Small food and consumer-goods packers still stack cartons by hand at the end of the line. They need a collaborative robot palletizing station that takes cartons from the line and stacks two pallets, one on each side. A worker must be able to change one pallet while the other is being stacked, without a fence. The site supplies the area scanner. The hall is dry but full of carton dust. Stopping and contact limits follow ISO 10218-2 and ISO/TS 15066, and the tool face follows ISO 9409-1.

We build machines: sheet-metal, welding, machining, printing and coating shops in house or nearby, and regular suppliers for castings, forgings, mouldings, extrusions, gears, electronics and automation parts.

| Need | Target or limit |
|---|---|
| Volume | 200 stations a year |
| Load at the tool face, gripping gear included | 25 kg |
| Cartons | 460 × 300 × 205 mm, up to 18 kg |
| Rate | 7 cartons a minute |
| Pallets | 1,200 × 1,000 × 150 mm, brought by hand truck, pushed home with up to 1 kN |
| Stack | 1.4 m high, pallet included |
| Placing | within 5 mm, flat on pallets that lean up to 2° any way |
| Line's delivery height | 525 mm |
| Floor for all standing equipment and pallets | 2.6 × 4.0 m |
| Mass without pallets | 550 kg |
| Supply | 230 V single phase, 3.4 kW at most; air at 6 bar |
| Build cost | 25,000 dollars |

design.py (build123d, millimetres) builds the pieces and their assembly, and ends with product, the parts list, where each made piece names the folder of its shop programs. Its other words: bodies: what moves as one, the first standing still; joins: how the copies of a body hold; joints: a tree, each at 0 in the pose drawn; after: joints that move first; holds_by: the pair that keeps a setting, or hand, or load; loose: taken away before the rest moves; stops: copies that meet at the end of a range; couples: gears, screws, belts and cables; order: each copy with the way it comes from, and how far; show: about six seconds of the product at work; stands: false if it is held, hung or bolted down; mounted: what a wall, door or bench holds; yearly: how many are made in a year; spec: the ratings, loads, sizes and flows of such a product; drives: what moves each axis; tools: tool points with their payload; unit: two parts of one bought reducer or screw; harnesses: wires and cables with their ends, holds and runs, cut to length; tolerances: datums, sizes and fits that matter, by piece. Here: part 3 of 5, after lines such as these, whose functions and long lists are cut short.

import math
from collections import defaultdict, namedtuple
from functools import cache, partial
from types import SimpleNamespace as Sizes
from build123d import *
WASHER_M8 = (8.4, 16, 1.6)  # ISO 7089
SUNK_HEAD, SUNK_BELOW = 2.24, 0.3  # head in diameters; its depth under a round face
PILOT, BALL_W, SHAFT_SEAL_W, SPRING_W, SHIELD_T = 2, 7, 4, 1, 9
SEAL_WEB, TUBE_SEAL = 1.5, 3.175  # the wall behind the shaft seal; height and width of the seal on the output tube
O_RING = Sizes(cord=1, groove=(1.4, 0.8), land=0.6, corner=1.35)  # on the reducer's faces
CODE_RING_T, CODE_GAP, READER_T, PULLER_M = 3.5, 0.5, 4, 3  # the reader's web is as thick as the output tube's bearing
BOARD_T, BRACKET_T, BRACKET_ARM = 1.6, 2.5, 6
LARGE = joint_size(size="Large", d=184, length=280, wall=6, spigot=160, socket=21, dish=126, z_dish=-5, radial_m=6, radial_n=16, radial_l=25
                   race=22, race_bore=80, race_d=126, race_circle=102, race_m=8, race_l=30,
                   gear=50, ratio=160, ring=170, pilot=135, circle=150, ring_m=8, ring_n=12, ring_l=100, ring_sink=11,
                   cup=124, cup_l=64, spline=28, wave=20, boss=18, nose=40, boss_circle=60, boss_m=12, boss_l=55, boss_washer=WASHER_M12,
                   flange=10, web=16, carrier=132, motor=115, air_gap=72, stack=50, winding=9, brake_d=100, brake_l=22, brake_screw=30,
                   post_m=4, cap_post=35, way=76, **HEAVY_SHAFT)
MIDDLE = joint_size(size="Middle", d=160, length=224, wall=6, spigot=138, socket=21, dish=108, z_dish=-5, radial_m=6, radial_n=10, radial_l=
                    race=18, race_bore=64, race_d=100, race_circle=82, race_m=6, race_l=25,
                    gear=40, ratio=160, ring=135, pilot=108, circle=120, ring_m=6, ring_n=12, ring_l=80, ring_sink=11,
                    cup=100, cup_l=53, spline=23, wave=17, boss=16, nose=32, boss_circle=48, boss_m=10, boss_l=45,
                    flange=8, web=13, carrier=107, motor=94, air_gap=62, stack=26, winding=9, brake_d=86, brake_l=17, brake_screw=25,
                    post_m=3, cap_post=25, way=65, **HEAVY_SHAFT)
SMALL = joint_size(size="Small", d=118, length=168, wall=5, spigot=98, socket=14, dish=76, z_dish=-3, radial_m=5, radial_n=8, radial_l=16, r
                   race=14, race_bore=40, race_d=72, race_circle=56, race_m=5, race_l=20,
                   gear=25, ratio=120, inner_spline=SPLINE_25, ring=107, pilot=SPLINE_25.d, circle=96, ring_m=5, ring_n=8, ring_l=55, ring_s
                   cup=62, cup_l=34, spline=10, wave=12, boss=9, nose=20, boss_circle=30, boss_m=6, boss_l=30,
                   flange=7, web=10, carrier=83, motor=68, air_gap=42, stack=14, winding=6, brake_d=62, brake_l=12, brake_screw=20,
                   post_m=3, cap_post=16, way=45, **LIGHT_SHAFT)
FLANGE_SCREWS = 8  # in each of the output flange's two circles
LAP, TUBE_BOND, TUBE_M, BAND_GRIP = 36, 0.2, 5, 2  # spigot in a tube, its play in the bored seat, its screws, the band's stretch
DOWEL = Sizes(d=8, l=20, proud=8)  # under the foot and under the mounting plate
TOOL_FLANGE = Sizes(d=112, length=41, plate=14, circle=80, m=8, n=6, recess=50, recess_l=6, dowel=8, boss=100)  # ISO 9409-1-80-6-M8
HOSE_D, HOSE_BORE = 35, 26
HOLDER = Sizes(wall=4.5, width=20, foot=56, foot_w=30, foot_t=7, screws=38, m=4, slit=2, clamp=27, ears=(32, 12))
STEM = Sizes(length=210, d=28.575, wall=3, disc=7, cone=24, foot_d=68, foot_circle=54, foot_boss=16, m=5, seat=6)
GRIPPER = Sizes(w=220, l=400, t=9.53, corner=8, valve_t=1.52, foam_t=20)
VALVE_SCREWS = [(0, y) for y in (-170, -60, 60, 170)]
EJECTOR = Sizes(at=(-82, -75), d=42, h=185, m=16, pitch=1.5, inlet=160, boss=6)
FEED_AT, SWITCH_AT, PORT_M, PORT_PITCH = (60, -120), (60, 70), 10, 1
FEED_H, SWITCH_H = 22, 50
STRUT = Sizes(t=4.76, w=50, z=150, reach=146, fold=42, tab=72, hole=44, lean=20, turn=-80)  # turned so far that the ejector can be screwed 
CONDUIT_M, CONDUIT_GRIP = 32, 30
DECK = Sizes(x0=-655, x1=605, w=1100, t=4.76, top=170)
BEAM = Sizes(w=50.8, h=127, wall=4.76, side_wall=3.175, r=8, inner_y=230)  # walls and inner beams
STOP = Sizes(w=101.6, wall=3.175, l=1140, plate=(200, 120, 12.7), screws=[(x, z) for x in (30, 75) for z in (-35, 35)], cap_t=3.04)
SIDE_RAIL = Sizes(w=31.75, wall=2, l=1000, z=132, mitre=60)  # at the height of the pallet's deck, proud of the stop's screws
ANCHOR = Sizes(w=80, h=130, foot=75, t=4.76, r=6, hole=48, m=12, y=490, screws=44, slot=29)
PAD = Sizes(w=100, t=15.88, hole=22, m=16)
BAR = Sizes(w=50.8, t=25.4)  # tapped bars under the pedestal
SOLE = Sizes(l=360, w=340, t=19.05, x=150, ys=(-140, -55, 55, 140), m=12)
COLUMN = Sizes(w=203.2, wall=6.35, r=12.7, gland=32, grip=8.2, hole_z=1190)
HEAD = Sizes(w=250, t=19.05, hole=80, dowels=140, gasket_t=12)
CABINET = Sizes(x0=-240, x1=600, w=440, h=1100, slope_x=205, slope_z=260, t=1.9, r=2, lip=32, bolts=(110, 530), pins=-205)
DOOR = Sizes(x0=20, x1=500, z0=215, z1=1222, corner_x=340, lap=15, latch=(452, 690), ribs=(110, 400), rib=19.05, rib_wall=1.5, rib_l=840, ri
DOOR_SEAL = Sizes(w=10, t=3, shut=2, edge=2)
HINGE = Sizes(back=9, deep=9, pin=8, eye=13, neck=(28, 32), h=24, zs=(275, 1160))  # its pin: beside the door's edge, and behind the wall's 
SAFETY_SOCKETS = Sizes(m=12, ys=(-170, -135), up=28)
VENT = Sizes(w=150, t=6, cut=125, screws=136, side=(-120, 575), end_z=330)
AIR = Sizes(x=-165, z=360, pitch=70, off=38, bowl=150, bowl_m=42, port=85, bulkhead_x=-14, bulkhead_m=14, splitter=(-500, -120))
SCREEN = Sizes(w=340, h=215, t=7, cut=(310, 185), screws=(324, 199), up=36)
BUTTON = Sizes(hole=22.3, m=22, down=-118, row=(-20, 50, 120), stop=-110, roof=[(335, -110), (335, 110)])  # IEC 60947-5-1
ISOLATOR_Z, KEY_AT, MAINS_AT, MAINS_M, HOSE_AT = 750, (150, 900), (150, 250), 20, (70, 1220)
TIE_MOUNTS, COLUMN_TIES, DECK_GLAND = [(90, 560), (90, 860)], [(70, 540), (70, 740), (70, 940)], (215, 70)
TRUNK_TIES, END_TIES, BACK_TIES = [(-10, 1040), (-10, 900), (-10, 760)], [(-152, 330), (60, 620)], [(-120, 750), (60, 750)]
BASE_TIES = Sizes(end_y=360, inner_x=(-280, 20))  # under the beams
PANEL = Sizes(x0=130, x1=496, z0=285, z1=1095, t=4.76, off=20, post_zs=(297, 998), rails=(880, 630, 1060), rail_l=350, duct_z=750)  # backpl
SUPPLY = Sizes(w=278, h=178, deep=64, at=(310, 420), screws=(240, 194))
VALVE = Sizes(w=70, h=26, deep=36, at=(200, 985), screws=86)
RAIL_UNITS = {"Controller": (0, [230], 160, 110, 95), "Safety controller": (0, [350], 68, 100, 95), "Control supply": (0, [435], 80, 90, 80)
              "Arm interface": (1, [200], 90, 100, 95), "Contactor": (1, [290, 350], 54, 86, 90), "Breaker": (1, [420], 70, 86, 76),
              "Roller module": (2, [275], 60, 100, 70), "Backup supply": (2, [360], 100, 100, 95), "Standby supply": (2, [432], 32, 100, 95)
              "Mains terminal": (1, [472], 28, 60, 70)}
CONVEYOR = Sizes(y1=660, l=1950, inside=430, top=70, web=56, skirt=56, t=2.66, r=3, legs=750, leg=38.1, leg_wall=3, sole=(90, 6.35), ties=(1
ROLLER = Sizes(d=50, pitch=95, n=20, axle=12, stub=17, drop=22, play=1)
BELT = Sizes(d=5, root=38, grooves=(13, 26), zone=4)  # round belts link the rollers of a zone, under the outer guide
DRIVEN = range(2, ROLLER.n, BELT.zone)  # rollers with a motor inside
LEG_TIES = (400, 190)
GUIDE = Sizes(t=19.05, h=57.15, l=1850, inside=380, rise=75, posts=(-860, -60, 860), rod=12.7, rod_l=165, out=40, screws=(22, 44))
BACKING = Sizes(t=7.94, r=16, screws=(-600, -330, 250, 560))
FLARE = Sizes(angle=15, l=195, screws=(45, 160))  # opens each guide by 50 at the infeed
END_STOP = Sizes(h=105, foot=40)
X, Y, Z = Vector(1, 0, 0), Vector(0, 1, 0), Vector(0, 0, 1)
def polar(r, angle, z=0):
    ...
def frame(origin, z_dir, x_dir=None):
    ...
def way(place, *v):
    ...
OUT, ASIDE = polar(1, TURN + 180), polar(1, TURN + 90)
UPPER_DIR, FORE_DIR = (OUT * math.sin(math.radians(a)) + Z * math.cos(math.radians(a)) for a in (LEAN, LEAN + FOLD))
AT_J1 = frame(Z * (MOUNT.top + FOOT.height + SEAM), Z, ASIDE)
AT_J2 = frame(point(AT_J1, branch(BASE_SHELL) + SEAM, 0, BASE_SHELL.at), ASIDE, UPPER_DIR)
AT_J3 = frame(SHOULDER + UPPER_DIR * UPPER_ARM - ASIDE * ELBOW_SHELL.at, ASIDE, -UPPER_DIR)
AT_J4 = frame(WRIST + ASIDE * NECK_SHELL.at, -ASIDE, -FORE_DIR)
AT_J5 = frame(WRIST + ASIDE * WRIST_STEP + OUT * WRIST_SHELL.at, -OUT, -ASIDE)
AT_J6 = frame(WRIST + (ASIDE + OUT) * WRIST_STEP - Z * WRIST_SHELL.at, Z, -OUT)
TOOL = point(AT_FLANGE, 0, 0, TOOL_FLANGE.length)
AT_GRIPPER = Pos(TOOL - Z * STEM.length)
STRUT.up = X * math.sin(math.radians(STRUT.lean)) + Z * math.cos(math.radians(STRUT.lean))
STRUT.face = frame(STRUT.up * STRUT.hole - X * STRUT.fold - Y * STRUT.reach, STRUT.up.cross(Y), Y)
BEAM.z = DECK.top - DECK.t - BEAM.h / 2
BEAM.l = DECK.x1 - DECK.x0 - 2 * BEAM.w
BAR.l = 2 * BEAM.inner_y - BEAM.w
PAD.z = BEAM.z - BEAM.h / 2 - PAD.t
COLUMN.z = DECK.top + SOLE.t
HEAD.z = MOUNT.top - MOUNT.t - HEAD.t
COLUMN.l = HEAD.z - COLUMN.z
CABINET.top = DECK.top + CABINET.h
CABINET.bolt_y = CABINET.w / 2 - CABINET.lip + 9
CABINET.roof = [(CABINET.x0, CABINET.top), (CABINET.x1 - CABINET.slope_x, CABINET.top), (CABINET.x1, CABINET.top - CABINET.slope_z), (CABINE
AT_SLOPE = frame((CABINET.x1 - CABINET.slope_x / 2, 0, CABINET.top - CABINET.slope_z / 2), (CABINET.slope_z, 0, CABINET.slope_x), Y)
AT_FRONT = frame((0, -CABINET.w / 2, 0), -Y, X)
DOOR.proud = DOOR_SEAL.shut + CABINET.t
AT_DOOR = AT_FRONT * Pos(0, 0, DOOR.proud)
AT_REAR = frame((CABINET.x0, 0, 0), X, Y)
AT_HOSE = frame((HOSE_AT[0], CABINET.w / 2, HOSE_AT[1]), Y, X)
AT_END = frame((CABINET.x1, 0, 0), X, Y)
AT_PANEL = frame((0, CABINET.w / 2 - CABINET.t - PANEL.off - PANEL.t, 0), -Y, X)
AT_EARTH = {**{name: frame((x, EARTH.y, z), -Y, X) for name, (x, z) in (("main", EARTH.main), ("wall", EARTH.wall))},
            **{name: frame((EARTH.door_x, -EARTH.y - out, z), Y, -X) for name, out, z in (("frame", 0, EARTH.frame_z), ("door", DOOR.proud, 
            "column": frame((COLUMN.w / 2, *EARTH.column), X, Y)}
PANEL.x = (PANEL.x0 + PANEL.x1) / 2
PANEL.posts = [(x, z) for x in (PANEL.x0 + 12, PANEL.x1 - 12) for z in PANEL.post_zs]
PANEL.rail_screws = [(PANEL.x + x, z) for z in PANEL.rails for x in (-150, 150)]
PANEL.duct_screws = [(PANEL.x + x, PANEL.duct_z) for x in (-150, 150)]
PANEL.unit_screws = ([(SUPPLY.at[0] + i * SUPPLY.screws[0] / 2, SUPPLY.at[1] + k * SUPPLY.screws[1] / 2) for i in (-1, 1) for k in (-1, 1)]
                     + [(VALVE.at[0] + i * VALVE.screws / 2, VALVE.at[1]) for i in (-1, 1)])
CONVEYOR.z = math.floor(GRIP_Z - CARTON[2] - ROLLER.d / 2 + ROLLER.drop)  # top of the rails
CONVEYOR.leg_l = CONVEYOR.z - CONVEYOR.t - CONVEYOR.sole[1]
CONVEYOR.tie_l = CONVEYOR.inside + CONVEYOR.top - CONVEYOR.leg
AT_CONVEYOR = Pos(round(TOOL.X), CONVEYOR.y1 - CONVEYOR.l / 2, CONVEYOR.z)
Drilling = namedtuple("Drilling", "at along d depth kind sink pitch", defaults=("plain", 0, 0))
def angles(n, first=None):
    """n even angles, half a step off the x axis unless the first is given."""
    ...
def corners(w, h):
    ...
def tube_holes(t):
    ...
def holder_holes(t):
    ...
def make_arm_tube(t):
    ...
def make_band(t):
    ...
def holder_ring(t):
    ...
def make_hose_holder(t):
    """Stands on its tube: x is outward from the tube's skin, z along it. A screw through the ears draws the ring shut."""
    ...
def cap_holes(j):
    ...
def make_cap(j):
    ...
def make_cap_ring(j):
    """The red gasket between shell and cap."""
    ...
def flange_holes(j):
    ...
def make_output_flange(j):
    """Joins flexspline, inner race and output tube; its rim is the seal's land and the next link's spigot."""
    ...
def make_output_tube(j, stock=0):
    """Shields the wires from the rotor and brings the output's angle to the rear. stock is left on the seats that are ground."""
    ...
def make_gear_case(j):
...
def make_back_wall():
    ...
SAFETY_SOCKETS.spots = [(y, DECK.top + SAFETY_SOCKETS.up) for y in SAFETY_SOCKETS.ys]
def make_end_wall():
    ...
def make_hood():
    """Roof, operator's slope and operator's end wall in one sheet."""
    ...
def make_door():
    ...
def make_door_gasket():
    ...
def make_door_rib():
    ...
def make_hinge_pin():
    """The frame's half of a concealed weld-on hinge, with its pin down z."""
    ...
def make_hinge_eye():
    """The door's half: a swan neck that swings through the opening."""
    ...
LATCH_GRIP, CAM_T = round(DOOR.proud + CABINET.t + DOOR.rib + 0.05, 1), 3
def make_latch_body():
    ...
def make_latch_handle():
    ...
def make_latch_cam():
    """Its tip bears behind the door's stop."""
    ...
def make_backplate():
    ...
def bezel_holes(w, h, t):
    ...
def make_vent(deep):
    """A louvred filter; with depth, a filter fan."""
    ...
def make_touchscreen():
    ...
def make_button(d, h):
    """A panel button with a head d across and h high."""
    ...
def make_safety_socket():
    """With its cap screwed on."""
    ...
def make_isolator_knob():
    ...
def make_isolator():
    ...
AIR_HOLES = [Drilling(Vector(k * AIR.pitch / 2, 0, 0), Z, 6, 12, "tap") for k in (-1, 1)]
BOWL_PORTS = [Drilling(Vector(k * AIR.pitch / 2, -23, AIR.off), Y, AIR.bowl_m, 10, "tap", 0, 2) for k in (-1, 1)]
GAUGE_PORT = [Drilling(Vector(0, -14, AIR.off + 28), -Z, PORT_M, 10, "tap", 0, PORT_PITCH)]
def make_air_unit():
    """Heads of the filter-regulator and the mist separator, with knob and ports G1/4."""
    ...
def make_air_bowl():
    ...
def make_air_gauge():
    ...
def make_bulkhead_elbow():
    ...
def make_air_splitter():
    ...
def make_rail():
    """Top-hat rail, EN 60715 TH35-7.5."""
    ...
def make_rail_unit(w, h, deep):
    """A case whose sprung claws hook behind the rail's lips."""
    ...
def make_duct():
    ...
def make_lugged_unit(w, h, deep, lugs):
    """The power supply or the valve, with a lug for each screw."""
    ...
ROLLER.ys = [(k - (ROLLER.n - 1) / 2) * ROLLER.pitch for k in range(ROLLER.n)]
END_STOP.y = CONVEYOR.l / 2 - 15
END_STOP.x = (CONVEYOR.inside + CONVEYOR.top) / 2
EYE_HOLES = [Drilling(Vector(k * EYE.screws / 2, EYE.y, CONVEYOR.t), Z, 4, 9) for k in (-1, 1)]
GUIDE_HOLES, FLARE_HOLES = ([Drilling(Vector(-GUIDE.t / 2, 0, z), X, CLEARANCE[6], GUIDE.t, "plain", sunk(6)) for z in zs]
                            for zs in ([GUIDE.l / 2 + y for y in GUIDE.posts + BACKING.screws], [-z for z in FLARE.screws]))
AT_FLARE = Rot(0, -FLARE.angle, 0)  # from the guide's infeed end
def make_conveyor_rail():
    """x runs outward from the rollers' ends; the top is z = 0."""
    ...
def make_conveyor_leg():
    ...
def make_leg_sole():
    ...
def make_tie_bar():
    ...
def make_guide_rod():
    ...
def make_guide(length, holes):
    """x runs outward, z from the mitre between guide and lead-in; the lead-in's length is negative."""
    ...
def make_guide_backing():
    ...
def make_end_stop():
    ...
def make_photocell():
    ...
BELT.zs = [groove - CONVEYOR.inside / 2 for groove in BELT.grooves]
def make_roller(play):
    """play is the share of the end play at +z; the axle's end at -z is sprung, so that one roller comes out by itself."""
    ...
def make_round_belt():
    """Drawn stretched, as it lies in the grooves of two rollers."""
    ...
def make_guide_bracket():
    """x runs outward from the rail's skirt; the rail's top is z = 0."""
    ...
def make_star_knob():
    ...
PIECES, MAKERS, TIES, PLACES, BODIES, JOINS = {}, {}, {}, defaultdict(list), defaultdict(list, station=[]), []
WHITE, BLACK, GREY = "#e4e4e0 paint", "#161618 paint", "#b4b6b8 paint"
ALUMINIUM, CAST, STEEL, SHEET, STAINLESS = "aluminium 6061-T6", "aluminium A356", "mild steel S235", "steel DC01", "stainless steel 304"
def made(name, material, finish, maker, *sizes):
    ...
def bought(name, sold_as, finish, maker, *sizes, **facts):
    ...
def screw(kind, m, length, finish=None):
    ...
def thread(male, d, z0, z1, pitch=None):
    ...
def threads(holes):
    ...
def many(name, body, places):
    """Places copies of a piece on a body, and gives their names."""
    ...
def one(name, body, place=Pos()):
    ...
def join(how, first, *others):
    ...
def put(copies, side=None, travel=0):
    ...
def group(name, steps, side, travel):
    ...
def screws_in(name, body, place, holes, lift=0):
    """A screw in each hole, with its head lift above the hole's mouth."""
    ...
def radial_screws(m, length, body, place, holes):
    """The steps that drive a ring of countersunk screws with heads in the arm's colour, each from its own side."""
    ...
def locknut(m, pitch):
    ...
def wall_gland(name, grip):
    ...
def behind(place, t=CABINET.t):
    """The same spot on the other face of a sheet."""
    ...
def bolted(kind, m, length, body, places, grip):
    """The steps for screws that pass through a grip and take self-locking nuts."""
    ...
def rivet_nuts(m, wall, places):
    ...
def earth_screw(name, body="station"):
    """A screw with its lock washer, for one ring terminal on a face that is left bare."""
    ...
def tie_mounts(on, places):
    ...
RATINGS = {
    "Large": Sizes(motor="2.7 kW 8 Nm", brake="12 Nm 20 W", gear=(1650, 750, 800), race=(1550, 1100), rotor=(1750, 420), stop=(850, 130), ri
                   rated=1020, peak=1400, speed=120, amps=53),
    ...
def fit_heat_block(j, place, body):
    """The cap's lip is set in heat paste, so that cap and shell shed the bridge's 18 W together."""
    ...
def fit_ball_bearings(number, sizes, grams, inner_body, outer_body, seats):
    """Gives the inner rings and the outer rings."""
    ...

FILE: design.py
def fit_joint(axis, j, place, body, output_body, output_x):
    """Places a joint's cartridge. Gives its copies, and the steps that build it into its shell, fit its drive and close its cap."""
    size, r, rotor, c = j.size, RATINGS[j.size], f"{axis} rotor", Sizes(axis=axis, j=j, place=place)
    back, front = way(place, Z), way(place, -Z)
    output = frame(place.position, back, output_x)
    steel = {"material": "steel"}

    # Motor
    c.carrier = one(made(f"{size} motor carrier", ALUMINIUM, "aluminium", make_motor_carrier, j), body, place)
    shield = one(made(f"{size} end shield", ALUMINIUM, "aluminium", make_end_shield, j), body, place)
    shaft = one(made(f"{size} rotor shaft", "steel C45", "blackened steel", make_rotor_shaft, j), rotor, place)
    motor = f"frameless servo motor {j.motor}x{j.stack} 48 V {r.motor}"
    c.stator = one(bought(f"{size} stator", motor, "copper", make_stator, j, grams=r.rotor[0], **steel), body, place)
    c.rotor = one(bought(f"{size} rotor", motor, "nickel", make_ring, j.rotor_seat, j.air_gap - 0.4, j.z_stack, j.stack, grams=r.rotor[1], **steel), rotor, place)
    inner, outer = fit_ball_bearings(j.ball, (j.shaft, j.ball_d, BALL_W), r.ring, rotor, body, [place * Pos(0, 0, z) for z in (j.z_front, j.z_fixed)])
    # The wave washer is drawn pressed flat
    spring = one(bought(f"Wave washer {j.ball_d}", f"wave spring washer for bearing {j.ball}, 2 mm free", "blackened steel", make_ring, j.ball_d - 5, j.ball_d - 0.6, 0, SPRING_W,
                        grams=2, material="spring steel"), body, place * Pos(0, 0, j.z_front - SPRING_W))
    shaft_seal = one(bought(f"Shaft seal {j.shaft}", f"radial shaft seal {j.shaft}x{j.ball_d - 2}x{SHAFT_SEAL_W} NBR", "black rubber", make_lip_seal, j.shaft, j.ball_d - 2, 0,
                            SHAFT_SEAL_W, grams=5, material="rubber NBR"), body, place * Pos(0, 0, j.z_shaft_seal) * Rot(180, 0, 0))

    # Reducer and output
    gear = f"strain wave reducer set size {j.gear}, {j.ratio}:1, cup type"
    spline = one(bought(f"{size} circular spline", gear, "steel", make_inner_spline if j.inner_spline else make_circular_spline, j, grams=r.gear[0], **steel), body, place)
    c.cup = one(bought(f"{size} flexspline", gear, "steel", make_flexspline, j, grams=r.gear[1], threads=threads(boss_holes(j)), **steel), output_body, output)
    c.wave = one(bought(f"{size} wave generator", gear, "steel", make_wave_generator, j, grams=r.gear[2], **steel), rotor, place)
    case = one(made(f"{size} gear case", ALUMINIUM, "aluminium", make_gear_case, j), body, place)
    cross = f"sealed crossed roller bearing {j.race_bore}x{j.ring}x{j.race} with mounting holes, made to order"
    races = [one(bought(f"{size} output bearing outer ring", cross, "steel", make_outer_race, j, grams=r.race[0], **steel), body, place),
             one(bought(f"{size} output bearing inner ring", cross, "steel", make_inner_race, j, grams=r.race[1], threads=threads(race_holes(j)), **steel), output_body, output)]
    ring_screws = many(screw("Cap", j.ring_m, j.ring_l), body, [place * frame(polar(j.circle / 2, a, j.z_race + j.ring_sink), -Z) for a in angles(j.ring_n)])
    seal = one(bought(f"{size} output seal", f"radial shaft seal {j.spigot}x{j.seal_d}x{j.seal} NBR, made to order", "black rubber", make_lip_seal, j.spigot, j.seal_d, 1, j.seal,
                      grams=j.spigot // 6, material="rubber NBR"), body, place)
    od = j.tube_stock + 2 * TUBE_SEAL
    tube_seal = one(bought(f"Tube seal {j.tube}", f"radial shaft seal {j.tube_stock:g}x{od:g}x{TUBE_SEAL} NBR", "black rubber", make_lip_seal, j.tube_stock, od, 0, TUBE_SEAL,
                           grams=2, material="rubber NBR"), rotor, place * Pos(0, 0, j.z_wave) * Rot(180, 0, 0))
    deep, far, rubber = O_RING.groove[1], j.length + 20, {"grams": 0.4, "material": "rubber NBR"}
    o_ring = bought(f"{size} O-ring", f"O-ring {j.pilot + 1}x{O_RING.cord} NBR", "black rubber", make_o_ring, j, **rubber)
    if s := j.inner_spline:
        reducer = [[spline, c.cup], screws_in(screw("Cap", s.m, s.screw), body, place, spline_holes(j), j.spline),
                   one(bought(f"{size} spline O-ring", f"O-ring {s.d - 1}x{O_RING.cord} NBR", "black rubber", make_corner_o_ring, j, **rubber), body, place)]
    else:
        reducer = [one(o_ring, body, place * Pos(0, 0, j.z_carrier - deep)), [spline, c.cup], one(o_ring, body, place * frame(Z * (j.z_spline + deep), -Z))]
    reducer += [case, one(o_ring, body, place * Pos(0, 0, j.z_cup - deep)), races]
    c.flange = one(made(f"{size} output flange", "aluminium 7075-T6", "#55585c aluminium", make_output_flange, j), output_body, output)
    tube = one(made(f"{size} output tube", STAINLESS, "stainless steel", make_output_tube, j), output_body, output)
    to_race, to_cup, washers, lift = flange_holes(j)[:FLANGE_SCREWS], flange_holes(j)[FLANGE_SCREWS:], [], 0
    if j.boss_washer:  # they keep the heads of the flexspline's screws from sinking into the flange
        bore, d, lift = j.boss_washer
        washers = screws_in(bought(f"Hardened washer M{j.boss_m}", f"hardened washer ISO 7092 M{j.boss_m}, 300 HV", "blackened steel", make_ring, bore, d, 0, lift, grams=3, **steel),
                            output_body, output, to_cup)
    flange_screws = (screws_in(screw("Cap", j.race_m, j.race_l), output_body, output, to_race)
                     + screws_in(screw("Cap", j.boss_m, j.boss_l), output_body, output, to_cup, lift))

    # Brake, encoders and board
    sold = f"spring-applied power-off brake {j.brake_d}x{j.brake_l} 48 V {r.brake}"
    c.brake = one(bought(f"{size} brake", sold, "blackened steel", make_brake, j, grams=r.stop[0], threads=threads(reader_holes(j)), **steel), body, place)
    disc = one(bought(f"{size} brake disc", sold, "steel", make_brake_disc, j, grams=r.stop[1], **steel), rotor, place)
    motor_ring = one(bought(f"Motor encoder ring {j.code_seat}", f"magnetic encoder ring {j.code_seat}x{j.code_d}, 17 bit", "#403830 plastic", make_code_ring, j.code_seat, j.code_d,
                            grams=j.code_d // 2, **steel), rotor, place * Pos(0, 0, j.z_motor_ring))
    output_ring = one(bought(f"Output encoder ring {j.tube}", f"absolute magnetic encoder ring {j.ring_seat:g}x{j.code_d}, 20 bit", "#403830 plastic", make_code_ring, j.ring_seat, j.code_d,
                             grams=j.code_d // 2, **steel), output_body, output * Pos(0, 0, j.z_output_ring))
    c.reader = one(bought(f"{size} encoder reader", f"twin encoder read head {j.brake_d} with bearing seat {j.tube_ball_d} H7, 3.3 V SPI, made to order", "#1c5a34 plastic",
                          make_encoder_reader, j, grams=j.brake_d, material="aluminium"), body, place)
    brake_screws = many(screw("Cap", j.post_m, j.brake_screw), body, [place * Pos(polar(j.brake_circle / 2, a, j.z_encoder)) for a in angles(3, 90)])
    reader_screws = screws_in(screw("Cap", j.post_m, 16), body, place, reader_holes(j), j.z_reader + READER_T - j.z_encoder)
    (tube_inner,), (tube_outer,) = fit_ball_bearings(j.tube_ball, (j.tube, j.tube_ball_d, READER_T), j.tube // 7, output_body, body, [place * Pos(0, 0, j.z_reader)])

    def standoffs(name, z, length, stud):
        name = bought(f"{size} {name}", f"hexagon standoff M{j.post_m}x{length:g} male-female, stud {stud}", "zinc steel", make_standoff, j.post_m, length, stud,
                      grams=round(length * j.post_m / 16), threads=[thread(True, j.post_m, 0, -stud), thread(False, j.post_m, length, length - 3 * j.post_m)], **steel)
        return many(name, body, [place * Pos(polar(j.post_circle / 2, a, z)) * Rot(0, 0, a + 30) for a in angles(4)])

    board_posts = standoffs("board standoff", j.z_brake, j.z_bracket - j.z_brake, SHIELD_T + 2 * j.post_m - 1)
    cap_posts = standoffs("cap standoff", j.z_board + BOARD_T, j.cap_post, round(j.z_board + BOARD_T - j.z_bracket + 2 * j.post_m - 1))
    c.bracket = one(made(f"{size} cable bracket", "PA12", "black plastic", make_cable_bracket, j), body, place)
    c.board = one(made("Wrist drive board" if j is SMALL else "Arm drive board", "FR4", "green", make_drive_board, board_of(j)), body, place * Pos(0, 0, j.z_board))
    drive = [put(c.board, back, 80)] if j is SMALL else group(f"{axis} drive", [put(c.board), *fit_heat_block(j, place, body)], back, 80)

    # Cap
    gasket = one(made(f"{size} cap gasket", "silicone", "#a02a20 rubber", make_cap_ring, j), body, place)
    c.cap = one(made(f"{size} cap", ALUMINIUM, WHITE, make_cap, j), body, place)
    cap_screws = screws_in(screw("Sunk", j.post_m, 2 * j.post_m + 4), body, place, cap_holes(j))

    join("press", c.carrier, c.stator, shaft_seal)  # the stator is shrunk in on retaining compound, which holds it when hot
    join("press", shaft, *inner, c.wave, disc)
    join("press", c.wave, tube_seal)
    join("press", tube, c.flange, tube_inner)
    join("glue", shaft, c.rotor, motor_ring)
    join("glue", tube, output_ring)
    c.seal = seal
    c.steps = [
        *group(f"{axis} motor", [
            put(c.carrier), put(c.stator, back, far), put(shaft_seal, front, 30), put(spring, back, far),
            *group(f"{axis} shaft", [put(shaft), put(c.rotor, front, far), put([inner[0], outer[0]], front, far)], back, far),
            put(shield, back, far), put(board_posts, back, far), put([inner[1], outer[1]], back, far), put([c.brake, disc], back, far), put(brake_screws, back, far),
            put(motor_ring, back, far), put(c.wave, front, far), put(tube_seal, front, far), *(put(parts, front, far) for parts in reducer)], front, far),
        put(ring_screws, front, far), put(seal, front, 30),
        *group(f"{axis} output", [put(c.flange), put(tube, back, 60)], front, far), *(put(parts, front, 80) for parts in (washers, flange_screws) if parts),
        *(put(parts, back, 80) for parts in (c.reader, [tube_inner, tube_outer], reader_screws, output_ring))]
    c.drive = [put(c.bracket, back, 80), *drive, put(cap_posts, back, 80)]
    c.last = cap_posts[0]
    c.closing = [put(gasket, back, 30), put(c.cap, back, 30), put(cap_screws, back, 30)]
    return c


# Base: MIG-welded upside down on the deck
def build_base():
    deck = one(made("Deck", STEEL, BLACK, make_deck), "station", Pos(DECK.x, 0, DECK.top - DECK.t))
    ends = many(made("End beam", STEEL, BLACK, make_end_beam), "station",
                [frame((x - k * BEAM.w / 2, k * DECK.w / 2, BEAM.z), Y * -k, X * k) for k, x in ((-1, DECK.x0), (1, DECK.x1))])
    sides = many(made("Side beam", STEEL, BLACK, make_side_beam), "station", [frame((DECK.x0 + BEAM.w, k * (DECK.w - BEAM.w) / 2, BEAM.z), X, Y * k) for k in (-1, 1)])
    inner = many(made("Inner beam", STEEL, BLACK, make_inner_beam), "station", [frame((DECK.x0 + BEAM.w, k * BEAM.inner_y, BEAM.z), X, Y * k) for k in (-1, 1)])
    bars = many(made("Tapped bar", STEEL, BLACK, make_tapped_bar), "station", [frame((k * SOLE.x, BAR.l / 2, DECK.top - DECK.t - BAR.t / 2), -Y, X) for k in (-1, 1)])
    rails = many(made("Side rail", STEEL, BLACK, make_side_rail), "station",
                 [frame((DECK.x1 - BEAM.w - SIDE_RAIL.l, k * (DECK.w + SIDE_RAIL.w) / 2, SIDE_RAIL.z), X, Y * k) for k in (-1, 1)])
    y = (DECK.w - PAD.w) / 2
    spots = [Pos(x, y, PAD.z) * Rot(0, 0, a) for x, y, a in ((DECK.x0 + PAD.w / 2, -y, 0), (DECK.x1 - PAD.w / 2, -y, 90), (DECK.x1 - PAD.w / 2, y, 180), (DECK.x0 + PAD.w / 2, y, 270))]
    pads = many(made("Foot pad", STEEL, BLACK, make_foot_pad), "station", spots)
    bought("Levelling foot", "levelling foot M16x70, base 100 with two anchor holes", "zinc steel", make_levelling_foot, material="steel", grams=460, threads=[thread(True, PAD.m, 12, 82)])
    bought("Foot nut", "ISO4035 M16", "zinc steel", make_nut, PAD.m, 24, 8)

    def feet(spots):
        stems = many("Levelling foot", "station", [s * Pos(PAD.hole, PAD.hole, -PAD.z) for s in spots])
        nuts = many("Foot nut", "station", [s * Pos(PAD.hole, PAD.hole, -8) for s in spots])
        return [step for stem, nut in zip(stems, nuts) for step in group(f"foot {stem[-1]}", [put(stem), put(nut, Z, 80)], -Z, 80)]

    plugs = many(bought("Beam plug", "ribbed tube insert 127x50.8", "black plastic", make_beam_plug, material="LDPE", grams=35), "station",
                 [frame((DECK.x1 - BEAM.w / 2, k * DECK.w / 2, BEAM.z), Y * k, X) for k in (-1, 1)])
    join("weld", deck, *ends, *sides, *inner, *bars)
    for end, own in zip(ends, ((0, 3), (1, 2))):
        join("weld", end, *sides, *inner, *(pads[k] for k in own))
    join("press", ends[1], *plugs)
    under = BEAM.z - BEAM.h / 2
    ties = (tie_mounts(ends[0], [frame((DECK.x0 + BEAM.w / 2, BASE_TIES.end_y, under), -Z, X)])
            + tie_mounts(inner[1], [frame((x, BEAM.inner_y, under), -Z, X) for x in BASE_TIES.inner_x]))
    steps = [put(deck), put(ends, -Z, 150), put(inner, -Z, 150), put(bars, -Z, 150), put(sides, -Z, 150), put(pads, -Z, 50), put(rails[0], -Y, 30), put(rails[1], Y, 30),
             *feet(spots), put(plugs[0], -Y, 30), put(plugs[1], Y, 30), put(ties, -Z, 20)]
    made("Anchor bracket", STEEL, BLACK, make_anchor_bracket)
    bought("Washer M8", "ISO7089 M8", "zinc steel", make_ring, *WASHER_M8[:2], 0, WASHER_M8[2])
    for k, x, end in zip((-1, 1), (DECK.x0, DECK.x1), ends):
        places = [frame((x, y, 0), Z, X * k) for y in (-ANCHOR.y, ANCHOR.y)]
        holes = [place * frame((0, i * ANCHOR.screws / 2, BEAM.z), X) for place in places for i in (-1, 1)]
        steps += [rivet_nuts(8, end, holes), put(many("Anchor bracket", "station", places), X * k, 30),
                  put(many("Washer M8", "station", [hole * Pos(0, 0, ANCHOR.t) for hole in holes]), X * k, 30),
                  put(many(screw("Cap", 8, 25), "station", [hole * Pos(0, 0, ANCHOR.t + WASHER_M8[2]) for hole in holes]), X * k, 40)]
    for k, side, rail in zip((-1, 1), sides, rails):
        join("weld", side, rail)
        x, y0 = DECK.x0 + STOP.w / 2, DECK.w / 2 + STOP.plate[2]
        face, spot = frame((STOP.x, k * DECK.w / 2, BEAM.z), Y * k, X), Pos(x, k * (y0 + STOP.l), PAD.z) * Rot(0, 0, 135 - 45 * k)
        beam = one(made("Pallet stop", STEEL, BLACK, make_pallet_stop), "station", frame((x, k * (y0 + STOP.l / 2) + STOP.l / 2, BEAM.z), -Y, X))
        flange = one(made("Stop flange", STEEL, BLACK, make_stop_flange), "station", face)
        cap = one(made("Stop cap", STEEL, BLACK, make_stop_cap), "station", frame((x, k * (y0 + STOP.l), BEAM.z), Y * k, X))
        pad = one("Foot pad", "station", spot)
        join("weld", beam, flange, cap, pad)
        steps += [rivet_nuts(8, side, [face * Pos(u, v) for u, v in STOP.screws]),
                  *group(f"pallet stop {beam[-1]}", [put(beam), put(flange, Y * -k, 30), put(cap, Y * k, 30), put(pad, -Z, 30), *feet([spot])], Y * k, 60),
                  put(many(screw("Cap", 8, 30), "station", [face * Pos(u, v, STOP.plate[2]) for u, v in STOP.screws]), Y * k, 40)]
    return steps


def dowels(holder, place, holes):
    pins = many(bought("Dowel", f"ISO2338 {DOWEL.d}x{DOWEL.l}", "steel", make_ring, 0, DOWEL.d, 0, DOWEL.l), "station",
                [place * Pos(h.at + Z * (DOWEL.proud - DOWEL.l)) for h in holes])
    join("press", holder, *pins)
    return pins


# Pedestal: MIG-welded; it takes the arm's moment to the base, past the cabinet
def build_pedestal():
    sole = one(made("Pedestal sole", STEEL, BLACK, make_pedestal_sole), "station", Pos(0, 0, DECK.top))
    column = one(made("Column", STEEL, BLACK, make_column), "station", Pos(0, 0, COLUMN.z))
    gussets = many(made("Gusset", STEEL, BLACK, make_gusset), "station", [Rot(0, 0, a) * frame((COLUMN.w / 2, 0, COLUMN.z), -Y, X) for a in angles(4, 0)])
    head = one(made("Pedestal head", STEEL, BLACK, make_pedestal_head), "station", Pos(0, 0, HEAD.z))
    bolts = many(screw("Cap", SOLE.m, 45), "station", [Pos(x, y, COLUMN.z) for x, y in SOLE.bolts])
    join("weld", column, sole, head, *gussets)
    join("weld", sole, *gussets)
    return [*group("pedestal", [put(sole), put(column, Z, 30), put(gussets, Z, COLUMN.l), put(head, Z, 30)], Z, 50), put(bolts, Z, 60),
            put(dowels(head, Pos(0, 0, HEAD.z), HEAD_DOWELS), Z, 30),
            earth_screw("column"), put("@column earth", X, 30), put(tie_mounts(column, [frame((COLUMN.w / 2, y, z), X, Z) for y, z in COLUMN_TIES + TRUNK_TIES]), X, 20),
            *through_wall(wall_gland("Conveyor gland", 9), Pos(*DECK_GLAND, DECK.top), MAINS_M, 1.5, t=DECK.t, bring=put)]


def from_within(copies, side, travel):
    """Brought in through the cabinet's open bottom."""
    return {**put(copies), "path": [side * travel, Z * -CABINET.h]}


def through_wall(name, place, m, pitch, body="station", t=CABINET.t, bring=from_within):
    """The steps for a part that goes through a sheet and takes a nut behind it."""
    return [put(one(name, body, place), way(place, Z), 60), bring(one(locknut(m, pitch), body, behind(place, t)), way(place, -Z), 45)]


def screwed_on(name, place, spots, m, length):
    """The steps for a unit on the cabinet's outside that is screwed from within."""
    return [put(one(name, "station", place), way(place, Z), 80),
            from_within(many(screw("Button", m, length), "station", [behind(place * Pos(*p)) for p in spots]), way(place, -Z), 45)]


HINGE_AT = Vector(DOOR.x0 - HINGE.back, HINGE.deep - CABINET.w / 2, 0)
AT_LATCH = AT_DOOR * Pos(*DOOR.latch)
bought("Conduit fitting", f"conduit fitting M{CONDUIT_M}x1.5, NW{HOSE_BORE}", "black plastic", make_gland, CONDUIT_M, HOSE_D, CONDUIT_GRIP, 10, material="PA6", grams=30,
       threads=[thread(True, CONDUIT_M, 0, -10, 1.5)])


# Cabinet: TIG-welded at its edges, then powder-coated; the door's gasket goes on after the coat
def build_cabinet():
    c, inside = CABINET, CABINET.w / 2 - CABINET.t
    hood, back = one(made("Hood", SHEET, WHITE, make_hood), "station"), one(made("Back wall", SHEET, WHITE, make_back_wall), "station")
    front, end = one(made("Door wall", SHEET, WHITE, make_door_wall), "station"), one(made("End wall", SHEET, WHITE, make_end_wall), "station")
    stop = one(made("Door rib", STEEL, WHITE, make_door_rib), "station", Pos(DOOR.x1, DOOR.rib / 2 - inside, DOOR.rib_z))
    bosses = many(bought("Weld boss", "weld boss M6x20", WHITE, make_ring, 6, 20, -PANEL.off, PANEL.off, material=STEEL, grams=45, threads=[thread(False, 6, 0, -PANEL.off)]),
                  "station", [AT_PANEL * Pos(x, z, -PANEL.t) for x, z in PANEL.posts] + [AT_EARTH["main"], AT_EARTH["wall"]])
    frame_boss, door_boss = one("Weld boss", "station", AT_EARTH["frame"]), one("Weld boss", "door", AT_EARTH["door"])
    door = one(made("Door", SHEET, WHITE, make_door), "door")
    ribs = many("Door rib", "door", [Pos(x, DOOR.rib / 2 - inside - DOOR.proud, DOOR.rib_z) for x in DOOR.ribs])
    gasket = one(bought("Door gasket", f"self-adhesive EPDM foam strip {DOOR_SEAL.w}x{DOOR_SEAL.t}", "black rubber", make_door_gasket, material="foam", grams=12), "door")
    hinge = f"concealed weld-on swan-neck hinge {HINGE.pin}"
    pins = many(bought("Hinge pin", hinge, WHITE, make_hinge_pin, material=STEEL, grams=85), "station", [frame(HINGE_AT + Z * z, side, X) for z, side in zip(HINGE.zs, (-Z, Z))])
    eyes = many(bought("Hinge eye", hinge, WHITE, make_hinge_eye, material=STEEL, grams=95), "door", [Pos(HINGE_AT + Z * z) for z in HINGE.zs])
    join("glue", door, gasket)
    join("weld", hood, back, front, end)
    join("weld", back, end, *bosses)
    join("weld", front, end, stop, frame_boss, *pins)
    join("weld", door, door_boss, *ribs, *eyes)
    steps = [
        put(back), put(bosses, -Y, 30), put(hood, -Y, 60), put(end, -X, 30),
        *group("door side", [put(front), put([stop, frame_boss], Y, 40), *group("door", [put(door), put([*ribs, door_boss], Y, 30)], -Y, 60),
                             put([pins[0], eyes[0]], Y, 40), put([pins[1], eyes[1]], Y, 40)], -Y, 60),
        {**put(gasket), "in_place": "wound"},  # laid from the roll round the open door's rim
        earth_screw("frame"), from_within("@frame earth", Y, 45), earth_screw("door", "door"), from_within("@door earth", Y, 45)]

    latch = "quarter-turn latch with key-locking handle and detent"
    body = one(bought("Latch body", latch, "black plastic", make_latch_body, material="zinc", grams=30, threads=[thread(True, BUTTON.m, 0, 0.1 - LATCH_GRIP, 1)]), "door", AT_LATCH)
    handle = one(bought("Latch handle", latch, "black plastic", make_latch_handle, material="zinc", grams=60, threads=[thread(False, 4, -LATCH_GRIP - CAM_T, 10 - LATCH_GRIP - CAM_T)]), "latch", AT_LATCH)
    cam = one(bought("Latch cam", "cam 48 for quarter-turn latches", "zinc steel", make_latch_cam, material="steel", grams=25), "latch", AT_LATCH)
    steps += [put([body, handle], -Y, 40), from_within(one(locknut(BUTTON.m, 1), "door", behind(AT_LATCH)), Y, 45), from_within(cam, Y, 30),
              from_within(one(screw("Button", 4, 8), "latch", behind(AT_LATCH, LATCH_GRIP + CAM_T)), Y, 30)]

    # Vents and the operator's side
    plastic = {"material": "ABS V0"}
    vent_threads, vent_screws = threads(bezel_holes(VENT.screws, VENT.screws, VENT.t)), corners(VENT.screws, VENT.screws)
    stem = [thread(True, BUTTON.m, 0, -14, 1)]
    steps += screwed_on(bought("Vent", "exhaust filter 150x150 with brass inserts", "#9a9c94 plastic", make_vent, 14, grams=160, threads=vent_threads, **plastic),
                        AT_FRONT * Pos(*VENT.side), vent_screws, 4, 6)
    steps += screwed_on(bought("Filter fan", "filter fan 150x150 24 V 5 W with brass inserts", "#9a9c94 plastic", make_vent, 50, grams=450, threads=vent_threads, **plastic),
                        AT_END * Pos(0, VENT.end_z), vent_screws, 4, 6)
    steps += screwed_on(bought("Touchscreen", "touch panel 13.3 inch, 24 V 15 W over Ethernet", "black plastic", make_touchscreen, grams=2200, threads=threads(bezel_holes(*SCREEN.screws, SCREEN.t)),
                               material="aluminium"), AT_SLOPE * Pos(0, SCREEN.up), corners(*SCREEN.screws), 4, 6)
    bought("Emergency stop", "emergency stop button 22 mm, 2 NC, 24 V 3 A", "red plastic", make_button, 40, 28, grams=60, threads=stem, **plastic)
    bought("Panel button", "push button 22 mm, 1 NO, 24 V 3 A", "#2c8a48 plastic", make_button, 24, 11, grams=30, threads=stem, **plastic)
    bought("Pallet button", "palm button 22 mm, 1 NO, 24 V 3 A", "black plastic", make_button, 36, 14, grams=40, threads=stem, **plastic)
    bought("Brake release key", "key switch 22 mm, spring return, 2 NO, 48 V DC 3 A", "black plastic", make_button, 24, 14, grams=60, threads=stem, **plastic)
    for name, place in [("Emergency stop", AT_SLOPE * Pos(BUTTON.stop, BUTTON.down)), *(("Panel button", AT_SLOPE * Pos(u, BUTTON.down)) for u in BUTTON.row),
                        *(("Pallet button", Pos(x, y, c.top)) for x, y in BUTTON.roof), ("Brake release key", AT_END * Pos(*KEY_AT))]:
        steps += through_wall(name, place, BUTTON.m, 1)
    steps += [put(one(bought("Isolator knob", "padlockable isolator knob 22 mm", "red plastic", make_isolator_knob, grams=60, threads=stem, **plastic),
                      "station", AT_END * Pos(0, ISOLATOR_Z)), X, 40),
              from_within(one(bought("Isolator", "main switch 2-pole 230 V 25 A", "grey plastic", make_isolator, grams=150, threads=[thread(False, BUTTON.m, 0, -14, 1)], **plastic),
                              "station", AT_END * Pos(0, ISOLATOR_Z, -c.t)), -X, 60)]
    steps.append(from_within(tie_mounts(hood, [behind(AT_END * Pos(*p)) * Rot(0, 0, 90) for p in TIE_MOUNTS]), -X, 20))
    for name, poles, spot in zip(("Scanner socket", "Safety socket"), (8, 4), SAFETY_SOCKETS.spots):
        bought(name, f"panel socket M12, {poles}-pole, 24 V 2 A, with leads and cap", "black plastic", make_safety_socket, material="brass", grams=20,
               threads=[thread(True, SAFETY_SOCKETS.m, 0, -12, 1)])
        steps += through_wall(name, behind(AT_REAR * Pos(*spot), 0), SAFETY_SOCKETS.m, 1)
    steps += [from_within(tie_mounts(end, [AT_REAR * Pos(*p, c.t) * Rot(0, 0, 90) for p in END_TIES]), X, 20),
              from_within(tie_mounts(back, [frame((x, inside, z), -Y, X) for x, z in BACK_TIES]), -Y, 45)]
    steps += through_wall(wall_gland("Mains gland", 10), AT_END * Pos(*MAINS_AT), MAINS_M, 1.5) + through_wall("Conduit fitting", AT_HOSE, CONDUIT_M, 1.5)

    # Air
    sold, place = "filter-regulator with mist separator, G1/4, 10 bar", AT_FRONT * Pos(AIR.x, AIR.z)
    steps += screwed_on(bought("Air unit", sold, "#1c1c1e paint", make_air_unit, material="aluminium", grams=650, threads=threads(AIR_HOLES + BOWL_PORTS + GAUGE_PORT)),
                        place, [(h.at.X, 0) for h in AIR_HOLES], 6, 10)
    bought("Air bowl", "filter bowl with guard and drain", "#5c5c5e plastic", make_air_bowl, material="PC", grams=90, threads=[thread(True, AIR.bowl_m, 0, -8, 2)])
    bought("Air gauge", "pressure gauge 38 mm, 10 bar", "chrome", make_air_gauge, material="steel", grams=50, threads=[thread(True, PORT_M, 0, -8, PORT_PITCH)])
    steps += [put(screws_in("Air bowl", "station", place, BOWL_PORTS), -Z, 20), put(screws_in("Air gauge", "station", place, GAUGE_PORT), -Y, 20)]
    bought("Bulkhead elbow", "push-in bulkhead elbow 8 mm, 10 bar", "#8c1c20 plastic", make_bulkhead_elbow, material="brass", grams=35, threads=[thread(True, AIR.bulkhead_m, 0, -20, 1)])
    splitter = one(bought("Air splitter", "push-in Y manifold 8 mm, 10 bar", "#2468b0 plastic", make_air_splitter, material="aluminium", grams=70), "station", Pos(*AIR.splitter, DECK.top))
    steps += through_wall("Bulkhead elbow", AT_FRONT * Pos(AIR.bulkhead_x, AIR.z), AIR.bulkhead_m, 1) + build_electrics()

    # Fitted out, the cabinet is lowered over the pedestal onto two screw heads that pilot its far end, and screwed down through its open door
    screws = many(screw("Button", 6, 16), "station", [Pos(x, y, DECK.top + c.t) for x, y in c.feet])
    return [rivet_nuts(6, "Deck-1", [Pos(x, y, DECK.top) for x, y in c.feet + c.pilots]), put(many(screw("Cap", 6, 20), "station", [Pos(x, y, DECK.top) for x, y in c.pilots]), Z, 30),
            *group("cabinet", steps, Z, c.h + 60), *(by_door({"put": [name], "path": to_door(x, y)}) for name, (x, y) in zip(screws, c.feet)),
            earth_screw("wall"), by_door(put("@wall earth", -Y, c.w)),
            put(splitter, Z, 30), put(many(screw("Cap", 4, 25), "station", [Pos(x, y, DECK.top + 20) for x, y in AIR.screws]), Z, 40)]


def by_door(step):
    return {**step, "aside": {copy: Y * -1500 for copy in BODIES["door"] + BODIES["latch"]}}


def to_door(x, y):
    """The way from the cabinet's foot, past the pedestal and out of the door."""
    return [Z * 95, Y * (30 if y < 0 else -4), X * (DOOR.corner_x - x), Y * (-CABINET.w - y)]


# Electrics: built on the backplate at the bench
RAIL_UNITS_SOLD = {"Controller": ("robot motion controller with CAN FD, 32 inputs and 32 outputs, 24 V 30 W", "#30343a plastic", 1200),
                   "Safety controller": ("programmable safety controller 24 V 5 W, PL d category 3, with 16 safe inputs, 4 safe outputs, "
                                         "a two-channel 6 A relay output and CANopen Safety", "yellow plastic", 450),
                   "Roller module": ("output module for five 24 V motor rollers with a separate, isolated motor supply, one sensor input and RS-485", "grey plastic", 150),
                   "Backup supply": ("DC UPS 24 V 5 A with built-in 30 Wh LiFePO4 battery", "#30343a plastic", 900),
                   "Standby supply": ("rail DC-DC converter 24 V to 48 V 60 W, current-limited", "#30343a plastic", 250),
                   "Control supply": ("rail power supply 230 V to 24 V 150 W, class II", "#30343a plastic", 400),
                   "Arm interface": ("48 V shunt regulator with inrush limiter, electronic 35 A breaker, 2.5 A and 0.5 A fuses, OR-ing diodes and arm sockets", "aluminium", 900),
                   "Contactor": ("contactor 2-pole 48 V DC 63 A with mirror contact, coil 24 V 3 W", "grey plastic", 420),
                   "Breaker": ("circuit breakers 2-pole 230 V, C16 and C4, on a comb busbar", "white plastic", 460),
                   "Mains terminal": ("terminal block L, N, PE 230 V 32 A, PE bonded to the rail", "grey plastic", 70)}

def build_electrics():
    panel = one(made("Backplate", "galvanised steel DX51D", "zinc steel", make_backplate), "station", AT_PANEL)
    rails = many(bought("Mounting rail", "DIN rail TH35-7.5 x 350", "zinc steel", make_rail, material="steel", grams=120), "station", [AT_PANEL * Pos(PANEL.x, z) for z in PANEL.rails])
    duct = one(bought("Duct", "slotted wiring duct 60x80 x 360", "grey plastic", make_duct, material="PVC", grams=170), "station", AT_PANEL * Pos(PANEL.x, PANEL.duct_z))
    supply = one(bought("Drive supply", "fan-cooled power supply 230 V to 48 V 3000 W", "aluminium", make_lugged_unit, SUPPLY.w, SUPPLY.h, SUPPLY.deep, corners(*SUPPLY.screws),
                        material="aluminium", grams=4000), "station", AT_PANEL * Pos(*SUPPLY.at))
    valve = one(bought("Vacuum valve", "valve block with a bistable 3/2 valve for the ejector, a spring-return 3/2 blow-off valve and a supply pressure switch, G1/4, 24 V 2 W, 8 bar",
                       "aluminium", make_lugged_unit, VALVE.w, VALVE.h, VALVE.deep, [(k * VALVE.screws / 2, 0) for k in (-1, 1)], material="aluminium", grams=240),
                "station", AT_PANEL * Pos(*VALVE.at))
    fixing = many(screw("Button", 4, 6), "station", [AT_PANEL * Pos(x, z, 1) for x, z in PANEL.rail_screws] + [AT_PANEL * Pos(x, z, 2) for x, z in PANEL.duct_screws + PANEL.unit_screws])
    units = []
    for name, (rail, middles, *sizes) in RAIL_UNITS.items():
        sold, finish, grams = RAIL_UNITS_SOLD[name]
        own = many(bought(name, sold, finish, make_rail_unit, *sizes, material="PA6 V0", grams=grams), "station", [AT_PANEL * Pos(x, PANEL.rails[rail]) for x in middles])
        join("snap", rails[rail], *own)
        units += own
    posts = many(screw("Button", 6, 12), "station", [AT_PANEL * Pos(x, z) for x, z in PANEL.posts])
    return [{"group": "backplate", "steps": [put(panel), put([*rails, duct, supply, valve], -Y, 30), put(fixing, -Y, 100), put(units, -Y, 100)]},
            {"put": ["@backplate"], "path": [Y * -20, Z * -PANEL.z1]}, from_within(posts, -Y, 150), earth_screw("main"), from_within("@main earth", -Y, 45)]


# Conveyor: two MIG-welded sides, drawn together on the rollers by tie bars
def build_conveyor():
    c, sides, ties, fittings = CONVEYOR, [], [], []
    for k in (-1, 1):
        place, out = AT_CONVEYOR * Rot(0, 0, 90 - 90 * k) * Pos(c.inside / 2, 0, 0), X * k
        rail = one(made("Conveyor rail", STEEL, GREY, make_conveyor_rail), "station", place)
        spots = [place * Pos(c.top / 2, y, c.sole[1] - c.z) for y in (-c.legs, c.legs)]
        legs = many(made("Conveyor leg", STEEL, GREY, make_conveyor_leg), "station", spots)
        soles = many(made("Leg sole", STEEL, GREY, make_leg_sole), "station", [s * Pos(0, 0, -c.sole[1]) for s in spots])
        join("weld", rail, *legs)
        for leg, sole in zip(legs, soles):
            join("weld", leg, sole)
        sides.append(group(f"conveyor side {rail[-1]}", [put(rail), put(legs, -Z, 100), put(soles, -Z, 30)], out, 60))
        ties = [s * frame((-c.leg / 2, 0, z), -X) for s in spots for z in c.ties]
        fittings.append(put(many(screw("Cap", 8, 55), "station", [s * frame((c.leg / 2, 0, z), X) for s in spots for z in c.ties]), out, 70))

        posts = [place * Pos(c.top, k * y, 0) for y in GUIDE.posts]
        brackets = many(bought("Guide bracket", "conveyor side guide bracket for 12.7 rod", "black plastic", make_guide_bracket, material="PA6-GF30", grams=130,
                               threads=threads([Drilling(Vector(GUIDE.out, 0, GUIDE.rise + 25), -Z, 8, 18)])), "station", posts)
        along = AT_CONVEYOR * frame((k * (GUIDE.inside + GUIDE.t) / 2, -GUIDE.l / 2, GUIDE.rise), Y, out)
        guide = one(made("Guide", "HDPE", "#2a8a5c plastic", make_guide, GUIDE.l, GUIDE_HOLES), "station", along)
        flare = one(made("Guide lead-in", "HDPE", "#2a8a5c plastic", make_guide, -FLARE.l, FLARE_HOLES), "station", along * AT_FLARE)
        backing = one(made("Guide backing", "aluminium 5052-H32", "aluminium", make_guide_backing), "station", along)
        at_rods, between = GUIDE_HOLES[:len(posts)], GUIDE_HOLES[len(posts):]
        screws = [screws_in(screw("Sunk", 6, length), "station", on, holes, -SUNK_BELOW)
                  for length, on, holes in ((40, along, at_rods), (30, along, between), (30, along * AT_FLARE, FLARE_HOLES))]
        rods = many(made("Guide rod", STAINLESS, "stainless steel", make_guide_rod), "station", [along * frame(h.at + X * (GUIDE.t + BACKING.t), X) for h in at_rods])
        knobs = many(bought("Star knob", "star knob screw M8x24", "black plastic", make_star_knob, material="steel", grams=35, threads=[thread(True, 8, 24, 0)]),
                     "station", [p * Pos(GUIDE.out, 0, GUIDE.rise + GUIDE.rod / 2) for p in posts])
        fittings += [put(brackets, out, 30), *bolted("Cap", 6, 20, "station", [p * frame((10, 0, -z), X) for p in posts for z in GUIDE.screws], 10 + c.t),
                     *group(f"guide {guide[-1]}", [put(backing), put(guide, -out, 30), put(flare, way(along * AT_FLARE, -X), 30), put(rods, out, 30),
                                                  put(screws[0] + screws[1], -out, 50), put(screws[2], way(along * AT_FLARE, -X), 40)], -out, 120),
                     put(knobs, Z, 40)]
    bars = many(made("Tie bar", STEEL, "zinc steel", make_tie_bar), "station", ties)
    axles, end = [AT_CONVEYOR * frame((0, y, -ROLLER.drop), X, Z) for y in ROLLER.ys], c.inside / 2
    rollers = (many(bought("Roller", "conveyor roller 50x420 with two grooves, ball bearings and sprung axle 12", "zinc steel", make_roller, ROLLER.play / 2,
                           material="steel", grams=1150), "station", [axle for k, axle in enumerate(axles) if k not in DRIVEN])
               + many(bought("Motor roller", "motor roller 50x420 with two grooves, sprung axle and built-in driver, 24 V 11 W, 0.25 m/s", "zinc steel", make_roller, 0,
                             material="steel", grams=1900, threads=[thread(True, ROLLER.axle, end, end + ROLLER.stub, 1)]), "station", [axles[k] for k in DRIVEN]))
    nuts = many(locknut(ROLLER.axle, 1), "station", [axles[k] * Pos(0, 0, end + c.t) for k in DRIVEN])
    belts = many(bought("Round belt", f"PU round belt {BELT.d} x 295", "#d08830 rubber", make_round_belt, material="TPU", grams=7), "station",
                 [axles[k] * Pos(0, -ROLLER.pitch / 2, BELT.zs[k % 2]) for k in range(ROLLER.n) if (k + 1) % BELT.zone])
    # The leads run on the side toward the station
    under_rail = tie_mounts(rail, [place * frame((c.top / 2 + 10, ROLLER.ys[k + 1] + ROLLER.pitch / 2, -c.t), -Z, Y) for k in DRIVEN[:-1]])
    on_leg = tie_mounts(legs[1], [spots[1] * frame((0, -c.leg / 2, z), -Y, -Z) for z in LEG_TIES])
    stop = one(made("End stop", STAINLESS, "stainless steel", make_end_stop), "station", AT_CONVEYOR)
    eye = one(bought("Photocell", "diffuse photoelectric sensor 24 V", "black plastic", make_photocell, material="zinc", grams=70, threads=threads(EYE_HOLES)), "station", AT_CONVEYOR)
    return group("conveyor", [*sides[0], put(rollers + bars, X, 40), {**put(belts), "in_place": "wound"}, *sides[1], *fittings,
                              {**put(nuts), "path": [X * 20, Z * -c.web]}, put(under_rail, -Z, 70), put(on_leg, -Y, 20),
                              *group("end stop", [put(stop), put(eye, Y, 30), put(screws_in(screw("Button", 4, 10), "station", AT_CONVEYOR, EYE_HOLES, c.t), -Z, 20)], Z, 130),
                              *bolted("Button", 6, 16, "station", [AT_CONVEYOR * Pos(k * END_STOP.x, END_STOP.y, c.t) for k in (-1, 1)], 2 * c.t)], -X, 100)


# Gripper: the stem is TIG-welded
AT_STRUT = AT_GRIPPER * Pos(0, 0, STRUT.z) * Rot(0, 0, STRUT.turn)


def build_gripper():
    g, at_hub = GRIPPER, frame(TOOL, -Z, X)
    top = one(made("Gripper plate", ALUMINIUM, "aluminium", make_gripper_plate), "tool", AT_GRIPPER)
    valves = one(made("Valve plate", "aluminium 5052-H32", "aluminium", make_valve_plate), "tool", AT_GRIPPER * Pos(0, 0, -g.t - g.valve_t))
    foam = one(made("Suction foam", "foam", "black rubber", make_suction_foam), "tool", AT_GRIPPER * Pos(0, 0, -g.t - g.valve_t - g.foam_t))
    hub = one(made("Stem hub", STAINLESS, "stainless steel", make_stem_hub), "tool", at_hub)
    tube = one(made("Stem tube", STAINLESS, "stainless steel", make_stem_tube), "tool", AT_GRIPPER * Pos(0, 0, STEM.foot_boss - STEM.seat))
    foot = one(made("Stem foot", STAINLESS, "stainless steel", make_stem_foot), "tool", AT_GRIPPER)
    strut = one(made("Hose strut", STAINLESS, "stainless steel", make_hose_strut), "tool", AT_STRUT)
    port = [thread(True, PORT_M, 0, -6, PORT_PITCH)]
    fittings = [one(bought("Ejector", "multistage vacuum ejector with swivel inlet, non-return valve and silencer, 6 bar, 220 l/min", "#9a9c9e aluminium", make_ejector,
                           material="aluminium", grams=320, threads=[thread(True, EJECTOR.m, 0, -6, EJECTOR.pitch)]), "tool", AT_GRIPPER * Pos(*EJECTOR.at)),
                one(bought("Vacuum fitting", "push-in check valve 6 mm, M10x1, opening toward the thread at 1 bar", "nickel", make_port_fitting, 14, FEED_H,
                           material="brass", grams=15, threads=port), "tool", AT_GRIPPER * Pos(*FEED_AT)),
                one(bought("Vacuum switch", "vacuum switch 24 V with M8 socket", "black plastic", make_port_fitting, 16, SWITCH_H, material="brass", grams=30, threads=port),
                    "tool", AT_GRIPPER * Pos(*SWITCH_AT))]
    join("weld", tube, hub, foot, strut)
    join("glue", valves, top, foam)
    return [*group("gripper", [
        put(top), *group("stem", [put(tube), put(strut, Z, 60), put(hub, Z, 30), put(foot, -Z, 30)], Z, 30),
        put(screws_in(screw("Sunk", STEM.m, 16, WHITE), "tool", AT_GRIPPER, GRIPPER_HOLES[:4], -SUNK_BELOW), -Z, 30), put(valves, -Z, 20),
        put(many(screw("Button", 4, 10), "tool", [behind(AT_GRIPPER * Pos(*p), g.t + g.valve_t) for p in VALVE_SCREWS]), -Z, 20), put(foam, -Z, 30), put(fittings, Z, 30),
        *through_wall("Conduit fitting", AT_STRUT * STRUT.face, CONDUIT_M, 1.5, "tool", STRUT.t, put)], -Z, 40),
        put(many(screw("Cap", TOOL_FLANGE.m, 20), "tool", [at_hub * Pos(h.at + Z * STEM.disc) for h in HUB_HOLES[:TOOL_FLANGE.n]]), -Z, 25)]


ORDER = build_base() + build_pedestal() + build_cabinet()

# The arm. J1 and J2 ride on the link that they move; J3 to J6 on the link before it
LINKS = ["station", "shoulder", "upper arm", "forearm", "wrist 1", "wrist 2", "tool"]
J1 = fit_joint("J1", LARGE, AT_J1, "shoulder", "station", X)
J2 = fit_joint("J2", LARGE, AT_J2, "upper arm", "shoulder", Z)
J3 = fit_joint("J3", MIDDLE, AT_J3, "upper arm", "forearm", FORE_DIR)
J4 = fit_joint("J4", SMALL, AT_J4, "forearm", "wrist 1", -OUT)
J5 = fit_joint("J5", SMALL, AT_J5, "wrist 1", "wrist 2", Z)
J6 = fit_joint("J6", SMALL, AT_J6, "wrist 2", "tool", X)
ARM = [J1, J2, J3, J4, J5, J6]


def build_link(name, t, body, place, near, far):
    """A tube's bored ends are degreased, bonded on two spigots with structural epoxy, and screwed; the band covers the screws at its root."""
    along = way(place, Z)
    tube = one(made(f"{name} tube", ALUMINIUM, WHITE, make_arm_tube, t), body, place)
    band = one(made(f"{name} band", "rubber EPDM", "#66666a rubber", make_band, t), body, place * Pos(0, 0, t.start))
    feet = [place * Pos(t.d / 2, 0, z) for z in t.holders]
    holders = many(made(f"{name} hose holder", "PA12", "black plastic", make_hose_holder, t), body, feet)
    screws = radial_screws(TUBE_M, 14, body, place, tube_holes(t))
    join("glue", tube, near, far)
    join("press", tube, band)  # stretched on
    return [put(near), put(tube, along, 60), *screws[:t.screws], put(band, along, t.end), put(far, along, 60), *screws[t.screws:], put(holders, way(place, X), 30),
            put(screws_in(screw("Button", HOLDER.m, 12), body, place, holder_holes(t), HOLDER.foot_t), way(place, X), 110),
            *bolted("Cap", HOLDER.m, 20, body, [foot * holder_ring(t) * frame((HOLDER.clamp, HOLDER.ears[1] / 2, 0), Y, Z) for foot in feet], HOLDER.ears[1])]
